Glazing crews on building sites set large panes with a crane. They need an electric vacuum glass lifter: it hangs from the crane's hook, grips a pane by suction, turns it in its own plane and tilts it between upright and flat, both under power. Panes are picked flat or from a rack and set upright, often two metres or more long. One operator steers by radio and guides the pane by hand. A single press must never release it. The lifter works outdoors in rain and travels in a van.

It must meet EN 13155 for building sites, with two independent vacuum circuits. It hangs from a 2 t clevis hook, 22 mm thick at the seat, and takes its supply through an IEC 60309 inlet.

| Need | Target or limit |
|---|---|
| Yearly volume | 40 |
| Payload | 600 kg as delivered, 800 kg with added grips |
| Safety against sliding, pane upright, gripped at its centre, friction 0.5 | at least 2 when the low-vacuum alarm sounds |
| One circuit lost | pane still held |
| Tilt | 0 to 90°, at most 45 s |
| Rotation | endless, at most 60 s a turn, with 600 kg gripped 100 mm off centre |
| Spread of the outermost grips | at least 1.8 m between centres |
| Width when packed for the van | at most 1.3 m |
| Hook seat to pane centre | at most 900 mm |
| Lean of a loaded, upright pane | at most 5° |
| Own mass | at most 190 kg |
| Mains failure | alarm, and pane held for 5 min |
| Supply | 400 V three-phase, 16 A |
| Cost to make | at most 9,000 euros |

**Design reasoning**

**What holds the pane**

An upright pane hangs on friction alone. I set the alarm at -0.65 bar, since -0.6 would leave one circuit no reserve with 800 kg. For 800 kg on eight pads, a factor of 2 asks 2 × 7,848 N / (8 × 0.5 × 65 kPa) = 0.060 m² a pad, a circle of 277 mm. Six pads with 600 kg ask the same, but with one circuit lost they hold too little. Four pads for 600 kg would have to be 340 mm and would leave the ends of a long pane loose. I take pads of 310 mm, sealing at 305: 4.7 kN of pull each, 2.4 kN against sliding. Six are fitted, for up to 400 kg. Two more, with their arms and hoses, come with every lifter, and eight carry 600 or 800 kg.

Four pads sit 329 mm from the hub. Two sit on long arms at 1,040 mm, so the outer centres are 2,080 mm apart. For more than 400 kg, the two long arms move to the diagonal sockets, the two further arms join them there, and each of the four carries a pad at 1,090 mm.

The arms are 41.3 mm square tube with 3.4 mm walls, pinned in 50.8 mm sockets. With 800 kg, an outer pad's share, 981 N, acts 560 mm beyond the diagonal socket's mouth: 549 N·m, or 97 MPa in S355. With the pane flat, the arm's inner 29 mm holes, 262 mm short of the pad, weaken the loaded walls: 257 N·m there gives about 115 MPa, even if the bush in them isn't counted. The arms pull out for the van.

Each pad floats on a sprung 19.7 mm stem, 8 mm in and 4 mm out, to follow the glass. With a pane 50 mm thick, the stem carries 981 N × 82 mm = 80 N·m, about 107 MPa in C45.

**Two circuits, three pads each**

Each circuit takes two opposite inner pads and one outer pad. That leaves each circuit with an outer pad on one side only; the check returns to this. With eight pads, each circuit has balanced pairs.

Separate vacuum tanks would add mass and cost. The hanger's two uprights are closed tubes instead, 44.8 mm square inside and 517 mm long: about 1.03 litres for each circuit. Non-return valves feed them, and the solenoid valves hold the vacuum without power.

**Turning without end**

A reducer straight on the hub would sit where the air has to pass. A size 63 worm reducer also gives only about 200 N·m, while 600 kg at 100 mm off centre needs 589 N·m. So the reducer stands 190 mm below the hub and drives a 76-tooth wheel through a 19-tooth pinion, module 4. That gives 800 N·m and leaves the spindle free for two air pipes and a rotary union. Nothing electrical turns with the pads, so there is no slip ring.

The total ratio is 3 × 100 × 4 = 1,200. At 1,400 rpm a turn takes 51 s. The 250 W motor gives 1.7 N·m, or 2,046 N·m after the gearing without losses, so 800 N·m needs 39% efficiency. The tooth force is 800 / 0.152 = 5.3 kN. A 6208 ball bearing right behind the pinion keeps most of it off the reducer.

The spindle runs in two opposed 32010 taper rollers. At the first, an 800 kg pane 50 mm thick gives 7,848 N × 169 mm = 1.33 kN·m. With 50 mm outside and 25 mm bore that is 115 MPa, which quenched and tempered 42CrMo4, with a yield of at least 550 MPa in bar for the 106 mm flange, carries with ample reserve, even if the notch at the bearing's shoulder raises it 2.5 times.

**Tilting by a leaning screw**

The hinge lies 185 mm behind the pad lips. Upright is the worst case: 7,848 N × 210 mm = 1.65 kN·m. A gearmotor on the hinge would need eight times the torque of the size 63 reducer. A screw jack works on a lever 180 mm from the hinge there, so it pulls with 9.1 kN of its 15 kN. A pane gripped at its centre stretches the screw and doesn't buckle it. At 90° the lever is 145 mm, and 15 kN still gives 2.2 kN·m for a pane gripped off centre.

An upright jack would carry its screw guard to 320 + 615 = 935 mm above the hub, through the lifting lug and the hook's place. Leaning it 45° toward the operator leaves the hook low, with its seat about 805 mm above the pane's centre.

The screw moves 1,400 / 60 / 15 × 5 = 7.8 mm/s, and its 308 mm take 39.5 s. At 9.1 kN that is 71 W; even at a quarter efficiency, about 285 W of the motor's 550 W. A Tr24 × 5 thread is close to slipping back, so the motor has a spring brake. Limit switches end both travels.

**Where the hook goes**

The lug has three holes. Empty, the lifter hangs plumb in the middle one, 215 mm from the pad lips. With a load it hangs in the first, at 165 mm. The hook's back then stands 22 mm from the front of the turning arms (165 - 40 - 103). The outer pads' stems reach to 139 mm, or 147 mm with the pad pushed in by its 8 mm, and pass over the hook, then only 18 mm from its middle line. The crane's tackle needs most of that, so the hole can't go nearer to the pads.

**Made for forty a year**

The cost aim rules out patterns and dies for the structure. Hanger, head and pad frame are weldments of sawn tube, laser-cut plate and turned pieces, in S355 but for a mild steel gear guard, drilled in jigs and zinc plated after welding. Closed tubes therefore need vents and drains, and the reserves get plugs afterwards. The hub's bearing seats are bored in one pass after welding.

The pinion is hobbed on its shaft and hardened by induction. The wheel is cut from plate and hobbed. Hinge bushes are bronze. Only the pad's EPDM seal justifies a mould, at 320 a year; it is vulcanised to a laser-cut aluminium plate. Side plates and cabinet are bent sheet, and the monitor's case is printed in ASA. Jack, reducer, brake motors, pump, valves, gauges and radio are bought.

**Hoses, cables and stops**

Two hoses of 15 mm cross the hinge in free loops. Their least bend radius is estimated at 55 mm, under four diameters, and needs testing. The rotation motor's cable hangs on one of them.

The stop chain works by contacts and drops both drives; it never vents the pads. Both release contacts must close together to feed the valves. A buffer battery feeds monitor and horn when the mains fail.

**Assembly and service**

1. Weld and plate the three frames; plug and leak-test the reserves.
2. Bolt spindle and wheel to the pad frame.
3. Press both bearing cups into the empty hub, so that no press force passes through the rollers. Fit the rotation drive and lower the head on to the spindle.
4. Fit the second cone, locknut and union, and pin the head to the hanger.
5. Fit jack, side plates, pump and cabinet, then arms, pads and hoses. Pack the two further arms and pads with their hoses.

Pads come off by one linch pin and their hose, arms by one lock pin and their hose. Hinge pins come out once their keepers are off.

**Check against the brief**

The model shows the lifter on six pads. The monitor's new place, the strip at the tilt motor and the higher hook, all asked for below, aren't in it yet. Its release waits for the first two and for the buyer's answer on the lean, which also settles the stems.

- Volume, 40 a year: met by processes that need one mould.
- Payload, 600 and 800 kg, both on eight pads: the pieces worked above hold, at 115 MPa or less against yields of some 300 MPa and more. Lifting lug, pins and welds must still be worked out; proof load to be tested.
- Sliding: met, 2.4 with 800 kg on eight pads and the pane plumb, and still about 2.2 with the lean below, which turns the pads slightly downward.
- One circuit lost: met with 600 kg on eight pads, to be tested with 800 kg, and with 400 kg on six pads. With the pane 27° from plumb, the weight also pulls at the pads, so 800 kg ask 7.85 × (cos 27° + 0.5 × sin 27°) = 8.8 kN, and 600 kg ask 8.8 × 600 / 800 = 6.6 kN. At -0.6 bar one circuit would hold just 8.8 kN. At -0.65 bar the alarm sounds sooner, but the circuit holds 4 × 2.37 = 9.5 kN: ample for 600 kg, and only 8% in hand with 800 kg. On six pads with the arms level, the outer pad, 1,040 mm to one side, can hardly share a centred weight, so two pads hold 4.7 kN at the alarm level: about 484 kg plumb, some 450 kg with the lean and 430 kg at 27°. That is why six pads are rated for 400 kg, again with only some 8% in hand, and the further two come with the lifter. Eight pads need a pane 2 × (1,090 × sin 32.8° + 155) = 1,491 mm high, so a narrower one must stay below 400 kg, on six.
- Tilt: time met, 90° between hanger and pane in 39.5 s. Range **missed** under load: the lean below keeps the pane that much short of upright.
- Rotation: speed met, 51 s a turn. Torque to be tested: 589 N·m ask at least 147 N·m of the reducer, and the 200 N·m that I count on is high for a size 63 at 100:1. If its maker rates it below 147 N·m, a larger reducer must take its place.
- Spread: met, 2,080 mm on the two long arms, and 2 × 1,090 × cos 32.8° = 1,832 mm sideways on the four of the eight-pad frame.
- Width with arms off: met, about 1.16 m over the hoses.
- Hook to pane centre: met, about 805 mm. The hook itself carries at most 800 + 187 = 987 kg of its 2 t, and its 22 mm fit the shackle's 51 mm bow.
- Lean: **missed**. With 600 kg the common centre lies (170 × 215 - 600 × 25) / 770 = 28 mm from the lips, 137 mm from the hole and some 690 mm below it: 11°. With 800 kg it is 12°, and with 200 kg of thinner glass still about 6°. This is the price of arms that turn past the hook. Question to the buyer: may the hook's seat lie 1.3 m above the pane's centre? The hole could then stand over the arms, 110 mm from the lips, and 800 kg would lean by (110 - 17) / 1,190, or 4.5°, which leaves the tilt only that much short of upright.
- Mass: estimated at 170 kg, about 182 kg with two more arms and pads, and some 187 kg if the hanger also grows by 0.5 m for a higher hook; to be tested.
- Mains failure: alarm and reserves are there; the 5 minutes are to be tested.
- Supply: met, through an IEC 60309 inlet. The three motors take 1.6 + 0.85 + 0.7 = 3.2 A of the 16 A, and the 24 V supply adds only some 60 W.
- Release by a single press: the wiring needs both release contacts; to be tested with the transmitter.
- Rain: IP55 motors, gaskets and plating; to be tested.
- EN 13155: to be tested, one circuit alone included, with 800 kg on the eight-pad frame and 400 kg on the six-pad one. Before release, the factor that it asks of each circuit alone on building sites must be settled: with 800 kg, upright and plumb, one circuit has 9.5 / 7.85 = 1.2, and a factor of 2 would need larger pads or more of them.
- Cost: not costed; it must be, against the 9,000 euros, before release. Catalogue drives, jig-welded plate and tube, and reserves inside the frame serve it.

Other weak spots: while it hangs in the first hole, the lifter must not be turned when it is empty or holds less than about 50 kg, which leaves the common centre on the operator's side of the hole, nor when a pad sits in an arm's inner bush. A stem would strike hook or tackle. The higher hook would clear them all; if the buyer declines it, the stems on the arms must no longer stand out past them, and their springs and linch pins need a new place. Turning empty must then be tested, since the empty lifter's lean brings the hook nearer to the arms. The operator stops each move by eye. At 90° the rotation motor's terminal box passes only about 25 mm under the monitor. That can crush a hand, so the monitor must move until 100 mm stay free, and its shelf with it, which alone would leave 79 mm; the gauges and the hose junction above must make room. The reducer also comes within about 35 mm of the tilt motor's cowl, where a contact strip must stop the tilt; its height, its cable's way and the tilt's overrun have to be worked out.

design.py (build123d, millimetres) builds the pieces and their assembly, and ends with product, the parts list, where each made piece names the folder of its shop programs. Its other words: bodies: what moves as one, the first standing still; joins: how the copies of a body hold; joints: a tree, each at 0 in the pose drawn; stops: copies that meet at the end of a range; loops: pins that close a linkage; couples: gears, screws, belts and cables; followers: pushed along until they touch; springs: their two ends; cables: drawn only; order: each copy with the way it comes from, and how far; show: about six seconds of the product at work; stands: false if it is held, hung or bolted down; mounted: what a wall, door or bench holds; carries: the load of its use; yearly: how many are made in a year; spec: the ratings, loads, sizes and flows of such a product; turn: leaves its place by turning; drives: what moves each axis; tools: tool points with their payload; unit: two parts of one bought reducer or screw. Part 1 of 5:

FILE: design.py
"""Electric vacuum glass lifter: six pads, powered tilt and endless powered rotation, two vacuum circuits."""

import math
from collections import namedtuple

from build123d import *


# Places on the lifter are (x, h, d): to the right, up from the hub, and from the pad lips toward the operator.
HUB_HEIGHT = 373
FRAME_TURN = 1.8
PLATE, HEAVY, MEDIUM, LIGHT, THIN = 9.53, 12.7, 6.35, 4.76, 3.04
G14 = 13.16  # ISO 228 G1/4, at every vacuum port; thread sealant makes it tight and sets the elbows
PITCH = {3: 0.5, 4: 0.7, 5: 0.8, 6: 1, 8: 1.25, 10: 1.5, G14: 1.337}
CORE = {3: 2.5, 4: 3.3, 5: 4.2, 6: 5, 8: 6.8, 10: 8.5, G14: 11.8}
CLEAR = {3: 3.4, 4: 4.5, 5: 5.5, 6: 6.6, 8: 9, 10: 11}

# Pads
PAD_D, PAD_PLATE_D, PAD_RIM_D = 310, 284, 272
PAD_FLOOR, PAD_SKIN, PAD_RIB = 14, 4, 4  # from the lip to the plate; rubber on the plate; ribs on the rubber
PAD_BACK = PAD_FLOOR + PLATE
PAD_RIBS, PAD_RIB_W = {44: 4, 62: 4, 82: 6, 106: 6}, 8  # radius: number of arcs
PAD_DISC_D, PAD_PORT_R = 70, 94
PAD_RING_D, PAD_WAYS, PAD_WAY_W = 261.5, 6, 6  # ways through the inner ring, so that the pump draws right out to the lip
INNER_R, OUTER_R, SPARE_R = 329, 1040, 778
DIAGONAL_ANGLE = 32.8
FLOAT_IN, FLOAT_OUT = 8, 4  # spring travel of a pad
STEM_D, STEM_HOLE, STEM_FOOT_D, STEM_FOOT_H, STEM_COLLAR_D = 19.7, 20, 44, 7.5, 23
SPRING_D, FRONT_SPRING_L, CUP_D, CUP_T = 28, 18, 31, 3
LINCH_D = 6

# Pad frame
SOCKET, SOCKET_WALL, SOCKET_R = 50.8, 4, 6
ARM, ARM_WALL, ARM_R = 41.275, 3.4, 5
FRAME_MID = 82
FRAME_BACK, FRAME_FRONT = FRAME_MID - SOCKET / 2, FRAME_MID + SOCKET / 2
SOCKET_ROOT = 115  # the tubes end between two centre plates, and are welded to each along both edges and across
DIAGONAL_END, DIAGONAL_HOLES_R, SIDE_END = 530, (INNER_R, 372, 509), 470
ARM_ROOT, ARM_END, ARM_PIN_R, ARM_PIN_D, ARM_BUSH_D = 295, 1062, 355, 12, 29
DIAGONAL_PIN_R = 405  # an arm pinned here ends short of the inner stem, and has its pad at 1090
STRAP_R, CLIP_R, MANIFOLD_R = 730, 205, 425
MANIFOLD, MANIFOLD_T, MANIFOLD_SCREWS = 40, 18, 13
HOSE_H, HOSE_DEPTH = 33, 92  # where the feed hoses lie along the side sockets
CENTRE_D, BACK_OPENING = 320, 120
WHEEL_BACK = FRAME_FRONT + PLATE
STEM_PIN = FRAME_FRONT + FRONT_SPRING_L + CUP_T + LINCH_D / 2 - PAD_BACK
STEM_L = STEM_PIN + 8
BACK_SPRING_L = FRAME_BACK - PAD_BACK - STEM_FOOT_H

# Final gear stage, spindle and hub
MODULE, WHEEL_TEETH, PINION_TEETH, BACKLASH = 4, 76, 19, 0.3  # each gear is thinned enough for 0.8 of error in the centres
WHEEL_T, WHEEL_PCD, WHEEL_WINDOW_D, WHEEL_WINDOW_PCD = 19.05, 170, 52, 205
PINION_DROP = MODULE * (WHEEL_TEETH + PINION_TEETH) / 2
PINION_BACK, PINION_T, PINION_SHOULDER_D, PINION_SHAFT_D = 118, 20, 47, 25
PINION_NECK_D, PINION_BEARING_D, PINION_BEARING_W, PINION_BEARING_AT, SLEEVE_D = 40, 80, 18, 141.2, 45  # ball bearing 6208, right behind the teeth
KEY_W, KEY_H, KEY_L, KEY_SEAT = 8, 7, 80, 4  # DIN 6885 A
SPIGOT_D, FLANGE_D, FLANGE_T, FLANGE_PCD, SPINDLE_BORE = 56, 106, 14, 84, 25
BEARING_SEAT_D, HUB_BORE = 50.02, 79.97  # m5 and N7
JOURNAL_D, BEARING_D, BEARING_W, SEAL_LAND_D, SEAL_W = 50, 80, 20, 60, 8  # 32010 taper rollers, 60 x 80 x 8 seals
BEARINGS_AT, CUP_RING_BORE = (144, 188), 73  # each cup abuts on a ring, and both rings on one circlip
CIRCLIP_T, CIRCLIP_GROOVE, CIRCLIP_GROOVE_W = 2.5, 83.5, 2.65  # DIN 472, 80 x 2.5
SEAL_RING_W, LOCKNUT_W, SPINDLE_END = 11, 14, 234
LOCKNUT_AT = BEARINGS_AT[1] + BEARING_W + SEAL_RING_W
HUB_D, HUB_BACK, HUB_L = 101.6, 134, 84

# Rotary union and the air ways through the spindle
UNION_D, UNION_BORE, UNION_L, UNION_CAP_D, UNION_CAP_T = 82, 55, 58, 62, 5
UNION_COLLAR, UNION_RINGS, UNION_CHANNELS = 3, (9, 30.5, 52), (19.75, 41.25)  # along the core
RING_GROOVE_D, RING_GROOVE_W, CHANNEL_W = 49.3, 4.7, 8  # for 49 x 3.5 O-rings
RELIEF_D, RELIEF_W, RELIEF_RAMP, UNION_LEAD = 57, 12.4, 2, 3  # the ports end in reliefs, so that the rings pass no edge
UNION_PORTS, TAB_ANGLE, TAB_PIN_AT, TAB_SCREWS_AT = (-42, -138), 45, SPINDLE_END + UNION_RINGS[1], (168, 184)
CORE_SCREW_X, CORE_SPIGOT = 18.5, 3
PIPE_D, PIPE_WALL, PIPE_H, PIPE_SEAT, PIPE_HOLE, AIR_D = 9.525, 2, 6.5, 10, 9.5, 7  # the seats are reamed
PIPE_CORD, PIPE_GROOVE_D, PIPE_GROOVE_W, PIPE_GROOVE_AT = 1.5, 7.1, 2, 4  # for 7 x 1.5 O-rings, squeezed by a fifth
DISTRIBUTOR, DISTRIBUTOR_L, DISTRIBUTOR_PORTS = 44.45, 51, ((4, 31), (-4, 10))  # ports as (h, from its back)
DISTRIBUTOR_SCREWS = ((13, -16), (-13, 16))
PIPE_L = SPINDLE_END - CORE_SPIGOT - FRAME_FRONT + 2 * PIPE_SEAT - 1

# Tilt head
HINGE_DEPTH, HEAD_BACK = 185, 141
HEAD_FRONT = HEAD_BACK + HEAVY
HEAD_R, TAIL_W, TAIL_DROP, TAIL_CORNER = 161, 224, 282, 26
GUARD_W, GUARD_R, GUARD_NOSE_R, GUARD_GAP = 21, 157.9, 46, 1
COVER_W, COVER_DROP, COVER_POSTS, COVER_POST_D, COVER_POST_L = 140, 240, ((-58, -222), (58, -222)), 12.7, 27
HINGE_PIN_D, HINGE_BUSH_D, HINGE_FLANGE_T, LUG_R, LUG_GAP = 20, 25, 1.7, 30, 33
PIN_PLAY, BUSH_PRESS = 0.1, 0.06  # the press closes a bush by about 0.05
KEEPER_W, KEEPER_H, KEEPER_EDGE, KEEPER_SCREWS = 44, 20, 6, ((-13, 17), (13, 17))  # DIN 15058 pattern
LEVER_H, LEVER_DEPTH, LEVER_R, LEVER_GAP, LEVER_FOOT = 215, 145, 30, 32, 208
LEVER_KEEPER_TURN = 195
RIB_X, RIB_TOP, RIB_L, RIB_HIGH, RIB_LOW = 98, -38, 215, 34, 10
FLAG, FLAG_AT, FLAG_L = 38.1, (139, -50.35), 90
EAR_TOP, EAR_BOTTOM = 62, -72  # an ear for the left limit switch, and one under the flag block

# Rotation drive: size 63 worm reducer with a helical pre-stage, IEC 71 B5 motor
REDUCER_MID = HEAD_FRONT + 82
REDUCER_PCD, REDUCER_RECESS, REDUCER_RECESS_L, REDUCER_FLANGE_T = 150, 115, 6, 10  # output flange FA
REDUCER_PILOT, REDUCER_THROAT, REDUCER_HALF, WORM_DROP, PRESTAGE_DROP = 90, 48, 56, 63, 40
WORM_RATIO, PRESTAGE_RATIO, TURN_MOTOR_X = 100, 3, -188
END_WASHER_D, END_SCREW_X = 42, 6.5
MOTOR_FLANGE_D, MOTOR_PCD, MOTOR_SPIGOT_D, MOTOR_SHAFT_D, MOTOR_SHAFT_L = 160, 130, 110, 14, 30  # IEC 71 B5
MOTOR_L, COWL_D, COWL_L, MOTOR_BOX_AT, MOTOR_RPM = 212, 142, 74, 66, 1400

# Hanger
UPRIGHT_X, UPRIGHT_WALL, UPRIGHT_TOP = 104, 3, 683
LEG, LEG_WALL, LEG_BOTTOM, LEG_TOP = 57.15, 4, 43, 160
UPRIGHT_BOTTOM = LEG_TOP + MEDIUM
UPRIGHT_BACK, UPRIGHT_FRONT = HINGE_DEPTH - SOCKET / 2, HINGE_DEPTH + SOCKET / 2
CLEAR_SPAN = 2 * UPRIGHT_X - SOCKET
CHEEK_W, CHEEK_TOP = 50, 152
CROSS_H, CROSS_W, CROSS_TOP = 63.5, 38.1, 680
WEB_H, WEB_BOTTOM, TIE_H, TIE_BOTTOM = 50, 556, 38, 121
BUNDLE, BUNDLE_CLIPS, BUNDLE_SCREW_H = 25, (22, -50), 150  # the leads that cross the hanger lie in two clips on the tie bar
# Empty, it hangs plumb in the middle hole. The first is for a load, and as near to the pads as lets the stems turn past the hook: it leans 6 degrees with 200 kg and 11 with 600.
EYE_H, EYE_HOLES, EYE_D, EYE_R = 718, (165, 215, 265), 23, 29
GRIP_EYE, GRIP_EYE_D = (230, 670), 13  # for the supply cable's stocking grip
PORT_H, PORT_BOSS_D, PORT_BOSS_L = 202, 22.225, 12
DRAIN_OFFSET, PLUG_L = 13, 8  # each reserve has a vent in its cap and a drain in its foot, which are open while it is plated
PLATE_BOSS_D, PLATE_BOSSES = 19.05, (237, 290, 517, 570)
SENSOR_SCREWS = (58, 88)

# Screw jack
JACK_LEAN, TRUNNION_DEPTH = 45, 250
TRUNNION_H = LEVER_H + (TRUNNION_DEPTH - LEVER_DEPTH) / math.tan(math.radians(JACK_LEAN))
JACK_SHUT = math.hypot(TRUNNION_H - LEVER_H, TRUNNION_DEPTH - LEVER_DEPTH)
JACK_OPEN = math.hypot(TRUNNION_H + HINGE_DEPTH - LEVER_DEPTH, TRUNNION_DEPTH - HINGE_DEPTH + LEVER_H)
BRACKET_H, BRACKET_BOTTOM, BRACKET_PAD_W, BRACKET_BOLTS = 152, 231, 46, (28, 128)
BRACKET_FRONT = UPRIGHT_FRONT + PLATE + MEDIUM
TRUNNION_D, TRUNNION_BUSH_D, TRUNNION_FLANGE_T, TRUNNION_SEAT_D, TRUNNION_SEAT, TRUNNION_L = 16, 22, 2.3, 18, 32, 46
CRADLE_L, CRADLE_W, CRADLE_T, CRADLE_BORE = 152, 107.95, 25.4, 50
JACK_H, JACK_X, JACK_W, JACK_WORM_X, JACK_FLANGE = 76, (-62, 44), 104, -34, 85
JACK_SCREWS = [(x, y) for x in (-52, 34) for y in (-42, 42)]
JACK_MID = CRADLE_T / 2 + JACK_H / 2
SCREW_D, SCREW_LEAD, JACK_RATIO, ROD_END_L = 24, 5, 15, 77  # Tr24 x 5
SCREW_GUARD_D, SCREW_GUARD_END, GUARD_VENT = 45, 615, 112

# Side plates, handle, pump, gauges, monitor
SIDE_X, SIDE_BOTTOM, SIDE_TOP, SIDE_FRONT, SIDE_RETURN, SIDE_BEND = 143, 222, 652, 525, 36, 6
SIDE_OUT = SIDE_X + LIGHT
SIDE_WINDOW = (262, 470, 312, 522)  # depths, then heights
HANDLE_D, HANDLE_H, HANDLE_DEPTH, HANDLE_ROD = 25.4, 244, 665, 314  # the tilt motor swings no nearer to it than 100
PUMP_X, PUMP_H, PUMP_FRONT, PUMP_FEET, MOUNT_L = -202, 585, 505, [(d, h) for d in (290, 370) for h in (540, 630)], 10
GAUGE_X, GAUGES_H, GAUGE_D, GAUGE_BLOCK, GAUGE_BLOCK_L, GAUGE_BLOCK_DEPTH = -199, (400, 274), 66, 31.75, 66, 494
GAUGE_BLOCK_SCREWS = (-9, 9)
MONITOR, MONITOR_T, MONITOR_WALL, MONITOR_X, MONITOR_H, MONITOR_BACK = 86, 42, 3, -211, 211, 472
MONITOR_POSTS, MONITOR_BOARD, MONITOR_BOARD_POSTS, MONITOR_BOARD_Z = 35, (74, 56), ((-32, -22), (32, -22), (-32, 22), (32, 22)), 27
MONITOR_LAMPS, MONITOR_BAR, MONITOR_GLANDS = ((-20, 20), (0, 20), (20, 20)), (0, -12), ((-22, -22), (0, -22), (22, -22), (11, -3))
MONITOR_PLUGS = ((-19, -21, 0), (-4, -21, 0), (16, -21, 0), (11, -3, 0))  # under the board
SOUNDER_AT, SOUNDER_SCREWS = (236, 430), [(-11, 27), (11, 27)]
SHELF_T, SHELF_BEND, SHELF_BACK, SHELF_W, SHELF_LEG, SHELF_SCREWS = 2.28, 2.5, 300, 108, 34, (320, 440)
FILTER_X, FILTER_H, FILTER_SCREWS = 205, 26, (-25, 25)
FILTER_DEPTHS = (380, 335)  # right, left; the right one hangs far enough forward for its hose to keep a wide loop as the head tilts
GROMMET_AT, GROMMET_HOLE = (74, 106), 25  # on the shelf
JUNCTION_AT, JUNCTION_SCREWS = (420, 285), ((-9, -17), (9, -17))

# Cabinet: its own x runs toward the pads, y up, z out to the door
CAB_W, CAB_H, CAB_DEEP, CAB_FRONT, DOOR_DEEP, DOOR_GAP = 324, 430, 145, 520, 27, 1.7
CAB_T, CAB_BEND, CAB_LIP, CAB_CORNER_GAP = 1.52, 1.6, 14, 0.2
CAB_DEPTH, CAB_MID = CAB_FRONT - CAB_W / 2, SIDE_BOTTOM + CAB_H / 2
CAB_BOLTS = [(x, y) for x in (-135, 130) for y in (-165, 165)]
PANEL_W, PANEL_H, PANEL_T, PANEL_Z = 290, 396, 1.9, 10
PANEL_SCREWS = [(x, y) for x in (-132, 132) for y in (-188, 188)]
RAILS_Y, RAIL_L, RAIL_SCREWS = (132, 32, -123), 284, (-120, 120)  # EN 60715 TS 35
CONTROL_BOARD, CONTROL_AT, CONTROL_SCREWS = (180, 60), (10, -50), [(x, y) for x in (-85, 0, 85) for y in (-25, 25)]
BUTTON_HOLE, START_AT, STOP_AT, ISOLATOR_AT, LOCK_AT = 22.5, (-59, 73), (-82, -12), (-82, 103), (125, 0)
DOOR_HINGES, DOOR_HINGE_L, DOOR_HINGE_OUT, DOOR_HINGE_Z = (114, -126), 52, 4, CAB_DEEP + DOOR_GAP - 4
RECEIVER_AT, RECEIVER_SCREWS = (-97, 67), [(x, z) for x in (-40, 40) for z in (-35, 35)]
INLET_AT, INLET_HOLE, INLET_SCREWS = (85, 70), 44, [(x, z) for x in (-28, 28) for z in (-28, 28)]
BIG_GLANDS, SMALL_GLANDS = ((-68, 40), (-100, 48), (-132, 40)), ((65, 45), (65, 75), (95, 45), (95, 75), (80, 105))
EARTH_AT, DOOR_EARTH_AT, BOND_AT = (-45, 110), (-60, -150), (0, -170)  # in the bottom wall, in the door, and through to the hanger
LOOM_CLIPS, LOOM_CLIP_EYE = ((-120, 167), (-120, 50)), 24  # on the door
BOARD_T = 1.6
CONTROL_PLUGS = {"supply": (82, 0, BOARD_T), "coils": (30, 23, BOARD_T), "radio": (-40, 23, BOARD_T), "field": (-30, -23, BOARD_T), "buttons": (-82, 6, BOARD_T), "stop": (-82, -6, BOARD_T)}

X, Y, Z = Vector(1, 0, 0), Vector(0, 1, 0), Vector(0, 0, 1)
UP = (Align.CENTER, Align.CENTER, Align.MIN)
CUT = Mode.SUBTRACT


def polar(r, angle, z=0):
    return Vector(r * math.cos(math.radians(angle)), r * math.sin(math.radians(angle)), z)


def circle_of(pcd, count, start=0):
    return [tuple(polar(pcd / 2, start + 360 * k / count))[:2] for k in range(count)]


def grid(w, h):
    return [(x, y) for x in (-w / 2, w / 2) for y in (-h / 2, h / 2)]


# Holes made in a drill jig. depth is that of the full diameter.
Drilling = namedtuple("Drilling", "at along d depth tap tap_depth sink ream", defaults=(0, 0, 0, False))


def plain(at, along, d, depth, sink=0):
    return Drilling(Vector(at), Vector(along), d, depth, sink=sink)


def pilot(d):
    return round(round(2 * d) / 2 - (0.5 if d > 13 else 0.2), 1)


def reamed(at, along, d, depth):
    return Drilling(Vector(at), Vector(along), d, depth, sink=d + 1, ream=True)


def reamed_through(points, thickness, d):
    return [hole for p in points for hole in (plain((*p, 0), Z, pilot(d), thickness + 1, d + 1), reamed((*p, thickness), -Z, d, thickness + 1))]


def tapped(at, along, size, depth):
    return Drilling(Vector(at), Vector(along), CORE[size], depth + 2 * PITCH[size], size, depth)


def tapped_through(points, thickness, size, floor=0):
    return [tapped((*p, floor + thickness), -Z, size, thickness + 2.5 * PITCH[size]) for p in points]


def countersunk(at, along, size, depth):
    return plain(at, along, CLEAR[size], depth, sink=round(2.24 * size, 1))


# Features that the pieces below are built from; each works on the part that is open.
def rod(d, start, along, length, mode=Mode.ADD):
    with Locations(Plane(start, z_dir=along).location):
        Cylinder(d / 2, length, align=UP, mode=mode)


def block(x, y, z, mode=Mode.ADD):
    with Locations((sum(x) / 2, sum(y) / 2, sum(z) / 2)):
        Box(abs(x[1] - x[0]), abs(y[1] - y[0]), abs(z[1] - z[0]), mode=mode)


def spin(profile, plane=Plane.XY, mode=Mode.ADD):
    """Revolves (diameter, z) corners about the plane's normal."""
    with BuildSketch(Plane(plane.origin, plane.x_dir, -plane.y_dir), mode=Mode.PRIVATE) as section:
        Polygon(*[(d / 2, z) for d, z in profile], align=None)
    revolve(section.sketch, Axis(plane.origin, plane.z_dir), mode=mode)


def slab(w, h, r, z0, z1, at=(0, 0), plane=Plane.XY, mode=Mode.ADD):
    with BuildSketch(plane.offset(z0), mode=Mode.PRIVATE) as outline:
        with Locations(at):
            RectangleRounded(w, h, r)
    extrude(outline.sketch, z1 - z0, mode=mode)


def hexagon(flats, z0, z1, plane=Plane.XY, mode=Mode.ADD):
    with BuildSketch(plane.offset(z0), mode=Mode.PRIVATE) as outline:
        RegularPolygon(flats / 2, 6, major_radius=False)
    extrude(outline.sketch, z1 - z0, mode=mode)


def drill(holes):
    for hole in holes:
        mouth = [(hole.d, 0)]
        if hole.tap:
            mouth = [(hole.d, hole.tap_depth), (hole.tap, hole.tap_depth), (hole.tap, 0)]
        if hole.sink:
            mouth = [(hole.d, (hole.sink - hole.d) / 2), (hole.sink, 0)]
        d = pilot(hole.d) if hole.ream else hole.d
        if hole.ream:
            mouth = [(hole.d, hole.depth), *mouth]
        spin([(0, 0), (0, hole.depth + 0.3 * d), (d, hole.depth), *mouth], Plane(hole.at, z_dir=hole.along), CUT)


def tangent(point, centre, r, hand):
    """Where a line from the point touches the circle; hand picks the side."""
    way = Vector(point) - Vector(centre)
    angle = math.degrees(math.atan2(way.Y, way.X) + hand * math.acos(r / way.length))
    return tuple(Vector(centre) + polar(r, angle))[:2]


def lug_outline(corners, r):
    """A round end about the origin that runs out to the corners, which go anticlockwise."""
    with BuildSketch(mode=Mode.PRIVATE) as outline:
        with BuildLine():
            start, end = tangent(corners[0], (0, 0), r, -1), tangent(corners[-1], (0, 0), r, 1)
            Polyline(start, *corners, end)
            ThreePointArc(end, -(Vector(corners[0]) + Vector(corners[-1])).normalized() * r, start)
        make_face()
    return outline.sketch


def gear_outline(teeth):
    """Involute teeth of 20 degrees, one centred on +x."""
    pitch, pressure = MODULE * teeth / 2, math.radians(20)
    base, tip, root = pitch * math.cos(pressure), pitch + MODULE, pitch - 1.25 * MODULE
    involute = lambda a: math.tan(a) - a
    half = lambda r: math.degrees((math.pi * MODULE / 2 - BACKLASH) / (2 * pitch) + involute(pressure) - involute(math.acos(min(base / r, 1))))
    foot = max(base, root + 0.3 * MODULE)
    flank = [foot + (tip - foot) * k / 4 for k in range(5)]
    heel = half(foot) + math.degrees(0.22 * MODULE / root)
    with BuildSketch(mode=Mode.PRIVATE) as outline:
        with BuildLine():
            edges = []
            for k in range(teeth):
                mid, step = 360 * k / teeth, 360 / teeth
                for hand in (-1, 1):
                    edges.append(Edge.make_spline([polar(r, mid + hand * half(r)) for r in flank]))
                    edges.append(Edge.make_tangent_arc(polar(foot, mid + hand * half(foot)), -polar(1, mid), polar(root, mid + hand * heel)))
                edges.append(Edge.make_three_point_arc(polar(tip, mid - half(tip)), polar(tip, mid), polar(tip, mid + half(tip))))
                edges.append(Edge.make_line(polar(root, mid + heel), polar(root, mid + step - heel)))
            add(edges)
        make_face()
    return outline.sketch


def tube(w, h, wall, r, length, holes=()):
    with BuildPart() as part:
        with BuildSketch():
            RectangleRounded(w, h, r)
            RectangleRounded(w - 2 * wall, h - 2 * wall, r - wall, mode=CUT)
        extrude(amount=length)
        drill(holes)
    return part.part


def turned(profile, holes=()):
    with BuildPart() as part:
        spin(profile)
        drill(holes)
    return part.part


def ring_profile(outer, inner, length, edge=0.5):
    return [(inner + 2 * edge, 0), (outer - 2 * edge, 0), (outer, edge), (outer, length - edge), (outer - 2 * edge, length), (inner + 2 * edge, length), (inner, length - edge), (inner, edge)]


def plate(outline, thickness, holes=()):
    with BuildPart() as part:
        extrude(outline, thickness)
        drill(holes)
    return part.part


# ---------------------------------------------------------------- Pads
def pad_plate_outline():
    with BuildSketch() as outline:
        Circle(PAD_PLATE_D / 2)
    return outline.sketch


PAD_PLATE_HOLES = [countersunk((0, 0, 0), Z, 10, PLATE + 1), *tapped_through([(PAD_PORT_R, 0)], PLATE, G14)]


def make_pad_plate():
    return plate(pad_plate_outline(), PLATE, PAD_PLATE_HOLES)


PAD_FACE = PAD_FLOOR - PAD_SKIN
PAD_OUTSIDE = [(PAD_RIM_D, PAD_BACK), (PAD_RIM_D + 3, PAD_BACK + 2.5), (PAD_PLATE_D + 3, PAD_BACK + 2.5), (PAD_PLATE_D + 8, PAD_BACK - 1), (PAD_PLATE_D + 10, PAD_FLOOR), (PAD_D, 1.5), (PAD_D - 1, 0)]
PAD_INSIDE = [(PAD_D - 5, 0), (278, PAD_FACE), (PAD_RING_D + 6.5, PAD_FACE), (PAD_RING_D + 1.5, 4), (PAD_RING_D - 1.5, 4), (PAD_RING_D - 6.5, PAD_FACE),
              (PAD_DISC_D + 3, PAD_FACE), (PAD_DISC_D + 2, PAD_FLOOR)]  # lip and inner ring


def pad_ribs():
    with BuildSketch(Plane.XY.offset(PAD_FACE - PAD_RIB)) as ribs:
        for row, (r, count) in enumerate(PAD_RIBS.items()):
            span = 360 / count - math.degrees(2 * PAD_RIB_W / r)
            for k in range(count):
                with BuildLine(mode=Mode.PRIVATE) as arc:
                    CenterArc((0, 0), r, 360 * (k + row % 2 / 2) / count - span / 2, span)
                SlotArc(arc.edge(), PAD_RIB_W)
    return ribs.sketch


def make_pad_seal():
    """Vulcanised on to the plate and round its rim. At -0.65 bar the lip holds 4.7 kN, and 2.4 kN against sliding."""
    with BuildPart() as part:
        spin([*PAD_OUTSIDE, *PAD_INSIDE, (PAD_PLATE_D, PAD_FLOOR), (PAD_PLATE_D, PAD_BACK)])
        extrude(pad_ribs(), PAD_RIB)  # they carry the glass and leave ways for the air
        with PolarLocations(PAD_RING_D / 2, PAD_WAYS, 30):
            Box(10, PAD_WAY_W, PAD_FACE, align=UP, mode=CUT)
        rod(14, (PAD_PORT_R, 0, PAD_FACE), Z, PAD_SKIN, CUT)
    return part.part


def pad_disc_outline():
    with BuildSketch() as outline:
        Circle(PAD_DISC_D / 2)
    return outline.sketch


def make_pad_disc():
    return plate(pad_disc_outline(), PAD_SKIN + PAD_RIB)  # it covers and seals the stem's screw


STEM_STOP = FRAME_BACK - FLOAT_IN - PAD_BACK
STEM_PROFILE = [(0, 0), (STEM_FOOT_D - 1, 0), (STEM_FOOT_D, 0.5), (STEM_FOOT_D, STEM_FOOT_H - 0.5), (STEM_FOOT_D - 1, STEM_FOOT_H), (STEM_COLLAR_D, STEM_FOOT_H),
                (STEM_COLLAR_D, STEM_STOP), (STEM_D, STEM_STOP), (STEM_D, STEM_L - 1.5), (STEM_D - 3, STEM_L), (0, STEM_L)]
STEM_HOLES = [tapped((0, 0, 0), Z, 10, 18), plain((-STEM_D / 2 - 1, 0, STEM_PIN + 0.1), X, LINCH_D + 0.2, STEM_D + 2)]


def make_pad_stem():
    return turned(STEM_PROFILE, STEM_HOLES)


CUP_NOSE = FRONT_SPRING_L - FLOAT_OUT
CUP_PROFILE = [(STEM_HOLE, 0), (STEM_COLLAR_D + 0.4, 0), (STEM_COLLAR_D + 0.4, CUP_NOSE), (CUP_D, CUP_NOSE), (CUP_D, CUP_NOSE + CUP_T - 0.5), (CUP_D - 1, CUP_NOSE + CUP_T), (STEM_HOLE, CUP_NOSE + CUP_T)]


def make_spring_cup():
    return turned(CUP_PROFILE)  # its nose takes the load before the spring goes solid


SPRINGS = {"back": dict(wire=2.2, active_coils=3, fitted_length=BACK_SPRING_L, free_length=33), "front": dict(wire=2, active_coils=3, fitted_length=FRONT_SPRING_L, free_length=29)}


def coil_spring(wire, fitted_length, **_):
    return turned([(SPRING_D - 2 * wire, 0), (SPRING_D, 0), (SPRING_D, fitted_length), (SPRING_D - 2 * wire, fitted_length)])


def make_back_spring():
    return coil_spring(**SPRINGS["back"])


def make_front_spring():
    return coil_spring(**SPRINGS["front"])


# ---------------------------------------------------------------- Pad frame. Tubes run outward along their z, with y toward the operator.
def arm_pin_hole(size, at):
    return plain((size / 2, 0, at), -X, ARM_PIN_D + 0.2, size + 1)


DIAGONAL_HOLES = [arm_pin_hole(SOCKET, DIAGONAL_PIN_R - SOCKET_ROOT), *[plain((0, SOCKET / 2, r - SOCKET_ROOT), -Y, STEM_HOLE, SOCKET + 1) for r in DIAGONAL_HOLES_R]]


def make_diagonal_socket():
    return tube(SOCKET, SOCKET, SOCKET_WALL, SOCKET_R, DIAGONAL_END - SOCKET_ROOT, DIAGONAL_HOLES)


CLIP_SCREW_DEPTH = HOSE_DEPTH - 14
SIDE_SOCKET_HOLES = [arm_pin_hole(SOCKET, ARM_PIN_R - SOCKET_ROOT),
                     *[tapped((x, SOCKET / 2, MANIFOLD_R - SOCKET_ROOT + z), -Y, 4, 7) for x, z in grid(2 * MANIFOLD_SCREWS, 2 * MANIFOLD_SCREWS)],
                     *[tapped((hand * SOCKET / 2, CLIP_SCREW_DEPTH - FRAME_MID, CLIP_R - SOCKET_ROOT), X * -hand, 4, 7) for hand in (1, -1)]]


def make_side_socket():
    return tube(SOCKET, SOCKET, SOCKET_WALL, SOCKET_R, SIDE_END - SOCKET_ROOT, SIDE_SOCKET_HOLES)


ARM_HOLES = [arm_pin_hole(ARM, ARM_PIN_R - ARM_ROOT), *[plain((0, ARM / 2, r - ARM_ROOT), -Y, ARM_BUSH_D, ARM + 1) for r in (SPARE_R, OUTER_R)]]


def make_arm():
    return tube(ARM, ARM, ARM_WALL, ARM_R, ARM_END - ARM_ROOT, ARM_HOLES)


ARM_BUSH_PROFILE = ring_profile(ARM_BUSH_D - 0.05, STEM_HOLE, SOCKET, 0.3)


def make_arm_bush():
    return turned(ARM_BUSH_PROFILE)  # as long as a socket is deep, so that all stems and springs are alike


def front_plate_outline():
    with BuildSketch() as outline:
        Circle(CENTRE_D / 2)
        Circle(SPIGOT_D / 2 + 0.1, mode=CUT)
    return outline.sketch


FLANGE_SCREWS, WHEEL_SCREWS, WHEEL_DOWELS, WHEEL_DOWEL_D = circle_of(FLANGE_PCD, 6, 30), circle_of(WHEEL_PCD, 6), circle_of(WHEEL_PCD + 50, 2, 60), 8
FRONT_PLATE_HOLES = [*[plain((*p, PLATE), -Z, CLEAR[10], PLATE + 1) for p in FLANGE_SCREWS], *tapped_through(WHEEL_SCREWS, PLATE, 8), *[plain((*p, PLATE), -Z, WHEEL_DOWEL_D, PLATE + 1, WHEEL_DOWEL_D + 1) for p in WHEEL_DOWELS]]


def make_front_plate():
    return plate(front_plate_outline(), PLATE, FRONT_PLATE_HOLES)


def back_plate_outline():
    with BuildSketch() as outline:
        Circle(CENTRE_D / 2)
        Circle(BACK_OPENING / 2, mode=CUT)
    return outline.sketch


def make_back_plate():
    return plate(back_plate_outline(), MEDIUM)


WHEEL_BORE, WHEEL_SINK_D, WHEEL_SINK = FLANGE_D + 0.1, 14, 9.5
WHEEL_HOLES = [plain((*p, WHEEL_T), -Z, WHEEL_DOWEL_D, WHEEL_T + 1, WHEEL_DOWEL_D + 1) for p in WHEEL_DOWELS]
WHEEL_WINDOWS = circle_of(WHEEL_WINDOW_PCD, 6, 30)


def make_wheel():
    """The large gear, centred on the spindle's flange"""
    with BuildPart() as part:
        extrude(gear_outline(WHEEL_TEETH), WHEEL_T)
        with Locations((0, 0, WHEEL_T)):
            Hole(WHEEL_BORE / 2)
            with Locations(*WHEEL_WINDOWS):
                Hole(WHEEL_WINDOW_D / 2)
            with Locations(*WHEEL_SCREWS):
                CounterBoreHole(CLEAR[8] / 2, WHEEL_SINK_D / 2, WHEEL_SINK)
        drill(WHEEL_HOLES)
    return part.part


# The spindle's z starts at the back of the front plate
SPINDLE_L, SPINDLE_SHOULDER, SPINDLE_THREAD = SPINDLE_END - FRAME_FRONT, BEARINGS_AT[0] - FRAME_FRONT, LOCKNUT_AT - 2 - FRAME_FRONT
SPINDLE_BACK = [(SPIGOT_D - 2, 0), (SPIGOT_D, 1), (SPIGOT_D, PLATE), (FLANGE_D - 1, PLATE), (FLANGE_D, PLATE + 0.5)]
SPINDLE_FRONT = [(FLANGE_D, PLATE + FLANGE_T - 1), (FLANGE_D - 2, PLATE + FLANGE_T), (SEAL_LAND_D, PLATE + FLANGE_T), (SEAL_LAND_D, SPINDLE_SHOULDER - 1.5), (SEAL_LAND_D - 1.2, SPINDLE_SHOULDER),
                 (BEARING_SEAT_D, SPINDLE_SHOULDER), (BEARING_SEAT_D, SPINDLE_THREAD - 4), (JOURNAL_D, SPINDLE_THREAD - 3), (JOURNAL_D, SPINDLE_L - 1.2), (JOURNAL_D - 2.4, SPINDLE_L)]
SPINDLE_PROFILE = [(SPINDLE_BORE, 0), *SPINDLE_BACK, *SPINDLE_FRONT, (SPINDLE_BORE + 1, SPINDLE_L), (SPINDLE_BORE, SPINDLE_L - 0.5)]
SPINDLE_HOLES = [*[tapped((*p, PLATE), Z, 10, FLANGE_T + 3.5) for p in FLANGE_SCREWS], *[tapped((*p, 0), Z, 5, 11) for p in DISTRIBUTOR_SCREWS], *[tapped((x, 0, SPINDLE_L), -Z, 5, 10) for x in (-CORE_SCREW_X, CORE_SCREW_X)]]


def make_spindle():
    return turned(SPINDLE_PROFILE, SPINDLE_HOLES)


SEAL_RING_PROFILE = ring_profile(SEAL_LAND_D, JOURNAL_D + 0.05, SEAL_RING_W, 0.8)


def make_seal_ring():
    return turned(SEAL_RING_PROFILE)  # the front seal runs on it


CORE_D = UNION_BORE - 0.1
CORE_OUTSIDE = [(UNION_CAP_D, 0), (UNION_CAP_D, UNION_COLLAR), (CORE_D, UNION_COLLAR), (CORE_D, UNION_L - 1), (CORE_D - 2, UNION_L)]
CORE_BACK = [(0, -CORE_SPIGOT), (SPINDLE_BORE - 0.7, -CORE_SPIGOT), (SPINDLE_BORE - 0.1, 0.3 - CORE_SPIGOT), (SPINDLE_BORE - 0.1, 0)]
CORE_PROFILE = [*CORE_BACK, *CORE_OUTSIDE, (0, UNION_L)]
CORE_GROOVES = [*[(z, RING_GROOVE_W) for z in UNION_RINGS], *[(z, CHANNEL_W) for z in UNION_CHANNELS]]
CORE_SINK_D, CORE_SINK, CORE_SCREWS = 9.5, 6, [(-CORE_SCREW_X, 0), (CORE_SCREW_X, 0)]
CORE_HOLES = [hole for hand, z in zip((1, -1), UNION_CHANNELS) for hole in (reamed((0, hand * PIPE_H, -CORE_SPIGOT), Z, PIPE_HOLE, PIPE_SEAT), plain((0, hand * PIPE_H, -CORE_SPIGOT), Z, AIR_D, CORE_SPIGOT + z + 1),
                                                                          plain((0, hand * RING_GROOVE_D / 2, z), Y * -hand, 6, RING_GROOVE_D / 2 - PIPE_H - 0.5))]
CORE_HOLES += [tapped((0, 0, UNION_L), -Z, 6, 8.5), *[plain((*p, 0), Z, CLEAR[5], UNION_L - CORE_SINK + 1) for p in CORE_SCREWS]]


def make_union_core():
    """Turns with the spindle; each ring channel leads to one air pipe"""
    with BuildPart() as part:
        spin(CORE_PROFILE)
        for z, w in CORE_GROOVES:
            spin([(RING_GROOVE_D, z - w / 2), (UNION_D, z - w / 2), (UNION_D, z + w / 2), (RING_GROOVE_D, z + w / 2)], mode=CUT)
        drill(CORE_HOLES)
        for p in CORE_SCREWS:
            rod(CORE_SINK_D, (*p, UNION_L), -Z, CORE_SINK, CUT)
    return part.part


UNION_CAP_PROFILE = [(0, 0), (UNION_CAP_D, 0), (UNION_CAP_D, UNION_CAP_T - 1), (UNION_CAP_D - 2, UNION_CAP_T), (0, UNION_CAP_T)]
UNION_CAP_HOLES = [countersunk((0, 0, UNION_CAP_T), -Z, 6, UNION_CAP_T + 1)]


def make_union_cap():
    return turned(UNION_CAP_PROFILE, UNION_CAP_HOLES)


HOUSING_AT = UNION_COLLAR + 0.2
HOUSING_L = UNION_L - HOUSING_AT - 0.2
HOUSING_PROFILE = [(UNION_BORE + 2.2, 0), *ring_profile(UNION_D, UNION_BORE, HOUSING_L, 1.2)[1:-1], (UNION_BORE, UNION_LEAD)]
HOUSING_RELIEFS = [[(d, z - HOUSING_AT + hand * (RELIEF_W / 2 + ramp)) for d, hand, ramp in ((UNION_BORE, -1, RELIEF_RAMP), (RELIEF_D, -1, 0), (RELIEF_D, 1, 0), (UNION_BORE, 1, RELIEF_RAMP))] for z in UNION_CHANNELS]
HOUSING_HOLES = [*[tapped(polar(UNION_D / 2, angle, z - HOUSING_AT), -polar(1, angle), G14, 11) for angle, z in zip(UNION_PORTS, UNION_CHANNELS)],
                 plain(polar(UNION_D / 2, TAB_ANGLE, TAB_PIN_AT - SPINDLE_END - HOUSING_AT), -polar(1, TAB_ANGLE), 6, 9, 7)]


def make_union_housing():
    with BuildPart() as part:
        spin(HOUSING_PROFILE)
        for relief in HOUSING_RELIEFS:
            spin([(0, relief[0][1]), *relief, (0, relief[-1][1])], mode=CUT)
        drill(HOUSING_HOLES)
    return part.part


def torque_tab_outline():
    reach = TAB_PIN_AT - TAB_SCREWS_AT[0]
    with BuildSketch() as outline:
        with Locations((reach / 2 + 2, 0)):
            RectangleRounded(reach + 22, 20, 4)
        with Locations((0, 0), (TAB_SCREWS_AT[1] - TAB_SCREWS_AT[0], 0)):
            Circle(CLEAR[5] / 2, mode=CUT)
        with Locations((reach, 0)):
            SlotOverall(12, 7, mode=CUT)
    return outline.sketch


def make_torque_tab():
    return plate(torque_tab_outline(), THIN)


PIPE_BORE, PIPE_END_D = PIPE_D - 2 * PIPE_WALL, PIPE_HOLE - 0.1
PIPE_END = [(PIPE_BORE, 0), (PIPE_END_D - 1, 0), (PIPE_END_D, 0.5), (PIPE_END_D, PIPE_SEAT + 1), (PIPE_D, PIPE_SEAT + 1.1)]
PIPE_PROFILE = [*PIPE_END, *[(d, PIPE_L - z) for d, z in reversed(PIPE_END)]]
PIPE_RINGS = (PIPE_GROOVE_AT, PIPE_L - PIPE_GROOVE_AT)


def make_air_pipe():
    """It plugs into the union and the distributor with an O-ring at each end"""
    with BuildPart() as part:
        spin(PIPE_PROFILE)
        for z in PIPE_RINGS:
            spin([(PIPE_GROOVE_D, z - PIPE_GROOVE_W / 2), (2 * PIPE_D, z - PIPE_GROOVE_W / 2), (2 * PIPE_D, z + PIPE_GROOVE_W / 2), (PIPE_GROOVE_D, z + PIPE_GROOVE_W / 2)], mode=CUT)
    return part.part


DISTRIBUTOR_HOLES = [plain((*p, 0), Z, CLEAR[5], DISTRIBUTOR_L + 1) for p in DISTRIBUTOR_SCREWS]
for hand, (port_h, port_z) in zip((1, -1), DISTRIBUTOR_PORTS):
    DISTRIBUTOR_HOLES += [reamed((0, hand * PIPE_H, DISTRIBUTOR_L), -Z, PIPE_HOLE, PIPE_SEAT), plain((0, hand * PIPE_H, DISTRIBUTOR_L), -Z, AIR_D, DISTRIBUTOR_L - port_z + 1),
                          plain((DISTRIBUTOR / 2, port_h, port_z), -X, AIR_D, DISTRIBUTOR), *[tapped((s * DISTRIBUTOR / 2, port_h, port_z), X * -s, G14, 11) for s in (1, -1)]]


def make_distributor():
    """Splits each circuit to the left and right"""
    with BuildPart() as part:
        Box(DISTRIBUTOR, DISTRIBUTOR, DISTRIBUTOR_L, align=UP)
        drill(DISTRIBUTOR_HOLES)
    return part.part


def manifold_outline():
    with BuildSketch() as outline:
        RectangleRounded(MANIFOLD, MANIFOLD, 7)
    return outline.sketch


MANIFOLD_HOLES = [plain((MANIFOLD / 2, 0, MANIFOLD_T / 2), -X, 8, MANIFOLD), plain((0, MANIFOLD / 2, MANIFOLD_T / 2), -Y, 8, MANIFOLD / 2),
                  *[tapped(way * MANIFOLD / 2 + Z * MANIFOLD_T / 2, -way, G14, 10.5) for way in (X, -X, Y)]]


def make_manifold():
    with BuildPart() as part:
        extrude(manifold_outline(), MANIFOLD_T)
        with Locations(*grid(2 * MANIFOLD_SCREWS, 2 * MANIFOLD_SCREWS)):
            Hole(CLEAR[4] / 2)
        drill(MANIFOLD_HOLES)
    return part.part


# ---------------------------------------------------------------- Tilt head. Plates on edge are drawn with x toward the operator and y up.
REDUCER_SCREWS = [(x, y - PINION_DROP) for x, y in circle_of(REDUCER_PCD, 4)]


def head_plate_outline():
    with BuildSketch() as outline:
        w, c = TAIL_W / 2, TAIL_CORNER
        Polygon((-w, 0), (-w, c - TAIL_DROP), (c - w, -TAIL_DROP), (w - c, -TAIL_DROP), (w, c - TAIL_DROP), (w, 0), align=None)
        Circle(HEAD_R)
        fillet(outline.vertices().filter_by(lambda v: v.Y < -50), 10)
        for hand, h in ((-1, EAR_TOP), (1, EAR_BOTTOM)):
            with Locations((hand * HEAD_R / 2, h / 2)):
                Rectangle(HEAD_R, abs(h))
        fillet(outline.vertices().filter_by(lambda v: abs(v.X) > HEAD_R - 1 and abs(v.Y) > 1), 3)
        Circle(HUB_D / 2 + 0.2, mode=CUT)
        with Locations((0, -PINION_DROP)):
            Circle(REDUCER_PILOT / 2 + 0.1, mode=CUT)
    return outline.sketch


HEAD_PLATE_HOLES = [*tapped_through(REDUCER_SCREWS, HEAVY, 10), *tapped_through(COVER_POSTS, HEAVY, 4)]


def make_head_plate():
    return plate(head_plate_outline(), HEAVY, HEAD_PLATE_HOLES)


HUB_PROFILE = ring_profile(HUB_D, HUB_BORE, HUB_L, 1)
CUP_BACKS = (BEARINGS_AT[0] + BEARING_W, BEARINGS_AT[1])
CIRCLIP_AT = (sum(CUP_BACKS) - CIRCLIP_T) / 2
HUB_GROOVE_AT = (sum(CUP_BACKS) - CIRCLIP_GROOVE_W) / 2 - HUB_BACK
HUB_HOLES = [tapped(polar(HUB_D / 2, TAB_ANGLE, d - HUB_BACK), -polar(1, TAB_ANGLE), 5, 7.5) for d in TAB_SCREWS_AT]


def make_hub():
    with BuildPart() as part:
        spin(HUB_PROFILE)
        rod(CIRCLIP_GROOVE, (0, 0, HUB_GROOVE_AT), Z, CIRCLIP_GROOVE_W, CUT)
        drill(HUB_HOLES)
    return part.part


CUP_RING_PROFILE = ring_profile(HUB_BORE - 0.07, CUP_RING_BORE, CIRCLIP_AT - CUP_BACKS[0], 0.3)


def make_cup_ring():
    return turned(CUP_RING_PROFILE)  # a whole shoulder for the cup; the bearings' preload passes from ring to ring, and not into the groove


def hinge_lug_outline():
    foot = HEAD_FRONT - HINGE_DEPTH
    return lug_outline([(foot, LUG_R + 8), (foot, -LUG_R)], LUG_R)


HINGE_LUG_HOLES = reamed_through([(0, 0)], PLATE, HINGE_BUSH_D)


def make_hinge_lug():
    return plate(hinge_lug_outline(), PLATE, HINGE_LUG_HOLES)


def bush_profile(outer, bore, flange_d, flange_t):
    return [(bore, -flange_t), (flange_d, -flange_t), (flange_d, 0), (outer + BUSH_PRESS, 0), (outer + BUSH_PRESS, PLATE - 0.6), (outer - 0.6, PLATE), (bore + 0.6, PLATE), (bore, PLATE - 0.3)]


HINGE_BUSH_PROFILE = bush_profile(HINGE_BUSH_D, HINGE_PIN_D, 34, HINGE_FLANGE_T)
TRUNNION_BUSH_PROFILE = bush_profile(TRUNNION_BUSH_D, TRUNNION_D, 28, TRUNNION_FLANGE_T)


def make_hinge_bush():
    return turned(HINGE_BUSH_PROFILE)  # its flange is the thrust washer


def make_trunnion_bush():
    return turned(TRUNNION_BUSH_PROFILE)


def lever_outline():
    seat = math.sqrt((HUB_D / 2) ** 2 - (LEVER_GAP / 2) ** 2)
    corners = [(HEAD_BACK - 4, HEAD_R + 5), (HEAD_FRONT, HEAD_R + 5), (HEAD_FRONT, seat), (LEVER_FOOT, seat), (LEVER_FOOT, seat + 22)]
    return lug_outline([(d - LEVER_DEPTH, h - LEVER_H) for d, h in corners], LEVER_R)


LEVER_KEEPER_SCREWS = [tuple(Vector(p).rotate(Axis.Z, LEVER_KEEPER_TURN))[:2] for p in KEEPER_SCREWS]
LEVER_HOLES = [*reamed_through([(0, 0)], PLATE, HINGE_PIN_D), *tapped_through(LEVER_KEEPER_SCREWS, PLATE, 6)]


def make_lever():
    return plate(lever_outline(), PLATE, LEVER_HOLES)


def rib_outline():
    with BuildSketch() as outline:
        Polygon((0, 0), (0, -RIB_L), (RIB_LOW, -RIB_L), (RIB_LOW + 4, -150), (RIB_HIGH, -40), (RIB_HIGH, 0), align=None)
    return outline.sketch


def make_rib():
    return plate(rib_outline(), PLATE)


GUARD_SLANT = math.degrees(math.asin((GUARD_R - GUARD_NOSE_R) / PINION_DROP))


def make_gear_guard():
    """A strip rolled round the wheel and the pinion, with its seam in one straight"""
    with BuildPart() as part:
        with BuildSketch():
            for more, mode in ((THIN, Mode.ADD), (0, CUT)):
                big = [polar(GUARD_R + more, a) for a in (-GUARD_SLANT, 90, 180 + GUARD_SLANT)]
                small = [polar(GUARD_NOSE_R + more, a) - Y * PINION_DROP for a in (180 + GUARD_SLANT, 270, -GUARD_SLANT)]
                with BuildLine():
                    ThreePointArc(*big)
                    Line(big[-1], small[0])
                    ThreePointArc(*small)
                    Line(small[-1], big[0])
                make_face(mode=mode)
            with Locations((polar(GUARD_R, -GUARD_SLANT) + polar(GUARD_NOSE_R, -GUARD_SLANT) - Y * PINION_DROP) / 2):
                Rectangle(4 * THIN, GUARD_GAP, rotation=-GUARD_SLANT, mode=CUT)
        extrude(amount=GUARD_W)
    return part.part


def guard_cover_outline():
    with BuildSketch() as outline:
        with Locations((0, -COVER_DROP)):
            Rectangle(COVER_W, COVER_DROP / 2, align=(Align.CENTER, Align.MIN))
        Circle(CENTRE_D / 2 + 3, mode=CUT)
        fillet(outline.vertices().group_by(Axis.Y)[0], 16)
        fillet(outline.vertices().group_by(Axis.Y)[-1], 4)
    return outline.sketch


GUARD_COVER_HOLES = [countersunk((*p, 0), Z, 4, THIN + 1) for p in COVER_POSTS]

def make_guard_cover():
    return plate(guard_cover_outline(), THIN, GUARD_COVER_HOLES)  # it shuts the mesh from the pads' side


COVER_POST_WALL = 3


def make_cover_post():
    bore = COVER_POST_D - 2 * COVER_POST_WALL
    return turned([(bore, 0), (COVER_POST_D, 0), (COVER_POST_D, COVER_POST_L), (bore, COVER_POST_L)])


PILOT_SPIGOT_L, PILOT_DISC_T, PILOT_BORE = HEAD_FRONT - PINION_BEARING_AT, REDUCER_RECESS_L - 0.3, PINION_BEARING_D + 0.02  # H7: the outer ring floats
PILOT_RING_PROFILE = [(PILOT_BORE, 0.5 - PILOT_SPIGOT_L), (PILOT_BORE + 1, -PILOT_SPIGOT_L), (REDUCER_PILOT - 2, -PILOT_SPIGOT_L), (REDUCER_PILOT - 0.1, 1 - PILOT_SPIGOT_L), (REDUCER_PILOT - 0.1, 0), (REDUCER_RECESS - 0.04, 0),
                      (REDUCER_RECESS - 0.04, PILOT_DISC_T - 1), (REDUCER_RECESS - 2, PILOT_DISC_T), (PILOT_BORE, PILOT_DISC_T)]


def make_pilot_ring():
    return turned(PILOT_RING_PROFILE)  # it centres the reducer's flange on the head plate, and houses the pinion's bearing


FLAG_BLOCK_HOLES = [tapped((0, 0, FLAG_L), -Z, 4, 10)]


def make_flag_block():
    """It presses the right limit switch at 90 degrees, one degree before the jack's own stop; it carries a hose clip."""
    with BuildPart() as part:
        Box(FLAG, FLAG, FLAG_L, align=UP)
        drill(FLAG_BLOCK_HOLES)
    return part.part


PIN_SLOT_W, PIN_TAIL, PIN_HEAD = LIGHT + 0.3, 2, 11
HINGE_PIN_GRIP, LEVER_PIN_GRIP = LEG + 2 * PLATE, LEVER_GAP + 2 * PLATE


def pin_profile(grip):
    d = HINGE_PIN_D - PIN_PLAY
    return [(0, -grip - PIN_TAIL), (d - 3, -grip - PIN_TAIL), (d, 1.5 - grip - PIN_TAIL), (d, PIN_HEAD - 1), (d - 2, PIN_HEAD), (0, PIN_HEAD)]


def keeper_pin(grip):
    with BuildPart() as part:
        spin(pin_profile(grip))
        block((-HINGE_PIN_D, HINGE_PIN_D), (KEEPER_EDGE - 0.1, HINGE_PIN_D), (-0.15, PIN_SLOT_W - 0.15), CUT)
    return part.part


def make_hinge_pin():
    return keeper_pin(HINGE_PIN_GRIP)


def make_lever_pin():
    return keeper_pin(LEVER_PIN_GRIP)


def keeper_outline():
    with BuildSketch() as outline:
        with Locations((0, KEEPER_EDGE + KEEPER_H / 2)):
            RectangleRounded(KEEPER_W, KEEPER_H, 3)
        with Locations(*KEEPER_SCREWS):
            Circle(CLEAR[6] / 2, mode=CUT)
    return outline.sketch


def make_keeper():
    return plate(keeper_outline(), LIGHT)


PINION_SEAT = REDUCER_MID - REDUCER_HALF - PINION_BACK
PINION_L = PINION_SEAT + 2 * REDUCER_HALF - 1
PINION_TIP_D = MODULE * (PINION_TEETH + 2)
NECK_AT = PINION_BEARING_AT - PINION_BACK
SLEEVE_AT, NECK_END = NECK_AT + PINION_BEARING_W, NECK_AT + PINION_BEARING_W + 6
PINION_GROUND_D = PINION_NECK_D + 0.01  # k5
PINION_SHANK = [(PINION_SHOULDER_D, PINION_T), (PINION_SHOULDER_D, NECK_AT), (PINION_GROUND_D, NECK_AT), (PINION_GROUND_D, NECK_END), (PINION_SHAFT_D - 0.02, PINION_SEAT - 1),
                (PINION_SHAFT_D - 0.02, PINION_L - 1), (PINION_SHAFT_D - 2, PINION_L)]
PINION_BLANK = [(0, 0), (PINION_TIP_D, 0), (PINION_TIP_D, PINION_T), *PINION_SHANK, (0, PINION_L)]
PINION_HOLES = [tapped((x, 0, PINION_L), -Z, 5, 12) for x in (-END_SCREW_X, END_SCREW_X)]
KEY_AT, KEY_FLOOR = PINION_SEAT + 48, PINION_SHAFT_D / 2 - KEY_SEAT


def make_pinion_shaft():
    with BuildPart() as part:
        extrude(gear_outline(PINION_TEETH), PINION_T)
        spin([(0, PINION_T), *PINION_SHANK, (0, PINION_L)])
        with BuildSketch(Plane((0, KEY_FLOOR, KEY_AT), Z, Y)):
            SlotOverall(KEY_L, KEY_W)
        extrude(amount=KEY_H, mode=CUT)
        drill(PINION_HOLES)
    return part.part


SLEEVE_PROFILE = ring_profile(SLEEVE_D, PINION_NECK_D + 0.1, PINION_SEAT - SLEEVE_AT, 0.3)


def make_pinion_sleeve():
    return turned(SLEEVE_PROFILE)  # the end screws clamp it between the bearing and the reducer's hollow shaft


def end_washer_outline():
    with BuildSketch() as outline:
        Circle(END_WASHER_D / 2)
    return outline.sketch


END_WASHER_HOLES = [countersunk((x, 0, LIGHT), -Z, 5, LIGHT + 1) for x in (-END_SCREW_X, END_SCREW_X)]


def make_end_washer():
    return plate(end_washer_outline(), LIGHT, END_WASHER_HOLES)


# ---------------------------------------------------------------- Hanger
UPRIGHT_HOLES = [plain(way * SOCKET / 2 + Z * (PORT_H - UPRIGHT_BOTTOM), -way, 10, 6) for way in (X, Y)]


def make_upright():
    return tube(SOCKET, SOCKET, UPRIGHT_WALL, SOCKET_R, UPRIGHT_TOP - UPRIGHT_BOTTOM, UPRIGHT_HOLES)  # closed at both ends: the reserve of one circuit


def square_outline(size):
    with BuildSketch() as outline:
        RectangleRounded(size, size, SOCKET_R)
    return outline.sketch


UPRIGHT_CAP_HOLES, UPRIGHT_FOOT_HOLES = tapped_through([(0, 0)], MEDIUM, G14), tapped_through([(0, -DRAIN_OFFSET)], MEDIUM, G14)


def make_upright_cap():
    return plate(square_outline(SOCKET - 2), MEDIUM, UPRIGHT_CAP_HOLES)


def make_upright_foot():
    return plate(square_outline(LEG), MEDIUM, UPRIGHT_FOOT_HOLES)


def make_leg():
    return tube(LEG, LEG, LEG_WALL, SOCKET_R, LEG_TOP - LEG_BOTTOM)


def cheek_outline():
    return lug_outline([(CHEEK_W / 2, CHEEK_TOP), (-CHEEK_W / 2, CHEEK_TOP)], CHEEK_W / 2)


INNER_CHEEK_HOLES = reamed_through([(0, 0)], PLATE, HINGE_PIN_D)
OUTER_CHEEK_HOLES = [*INNER_CHEEK_HOLES, *tapped_through(KEEPER_SCREWS, PLATE, 6), *tapped_through([(0, h) for h in SENSOR_SCREWS], PLATE, 4)]


def make_inner_cheek():
    return plate(cheek_outline(), PLATE, INNER_CHEEK_HOLES)


def make_outer_cheek():
    return plate(cheek_outline(), PLATE, OUTER_CHEEK_HOLES)


CROSSPIECE_HOLES = [plain((0, -CROSS_H / 2, z), Y, 8, 6) for z in (16, CLEAR_SPAN - 16)]  # vents and drains for plating


def make_crosspiece():
    return tube(CROSS_W, CROSS_H, LEG_WALL, SOCKET_R, CLEAR_SPAN, CROSSPIECE_HOLES)


def web_outline():
    with BuildSketch() as outline:
        Rectangle(CLEAR_SPAN, WEB_H, align=(Align.CENTER, Align.MIN))
        chamfer(outline.vertices().group_by(Axis.Y)[-1], 12)
    return outline.sketch


def make_web():
    return plate(web_outline(), PLATE)


TIE_L = 2 * UPRIGHT_X - LEG - 4


def tie_bar_outline():
    with BuildSketch() as outline:
        RectangleRounded(TIE_L, TIE_H, 2, align=(Align.CENTER, Align.MIN))
        with Locations((-58, 10), (58, 10)):
            Circle(3.5, mode=CUT)
    return outline.sketch
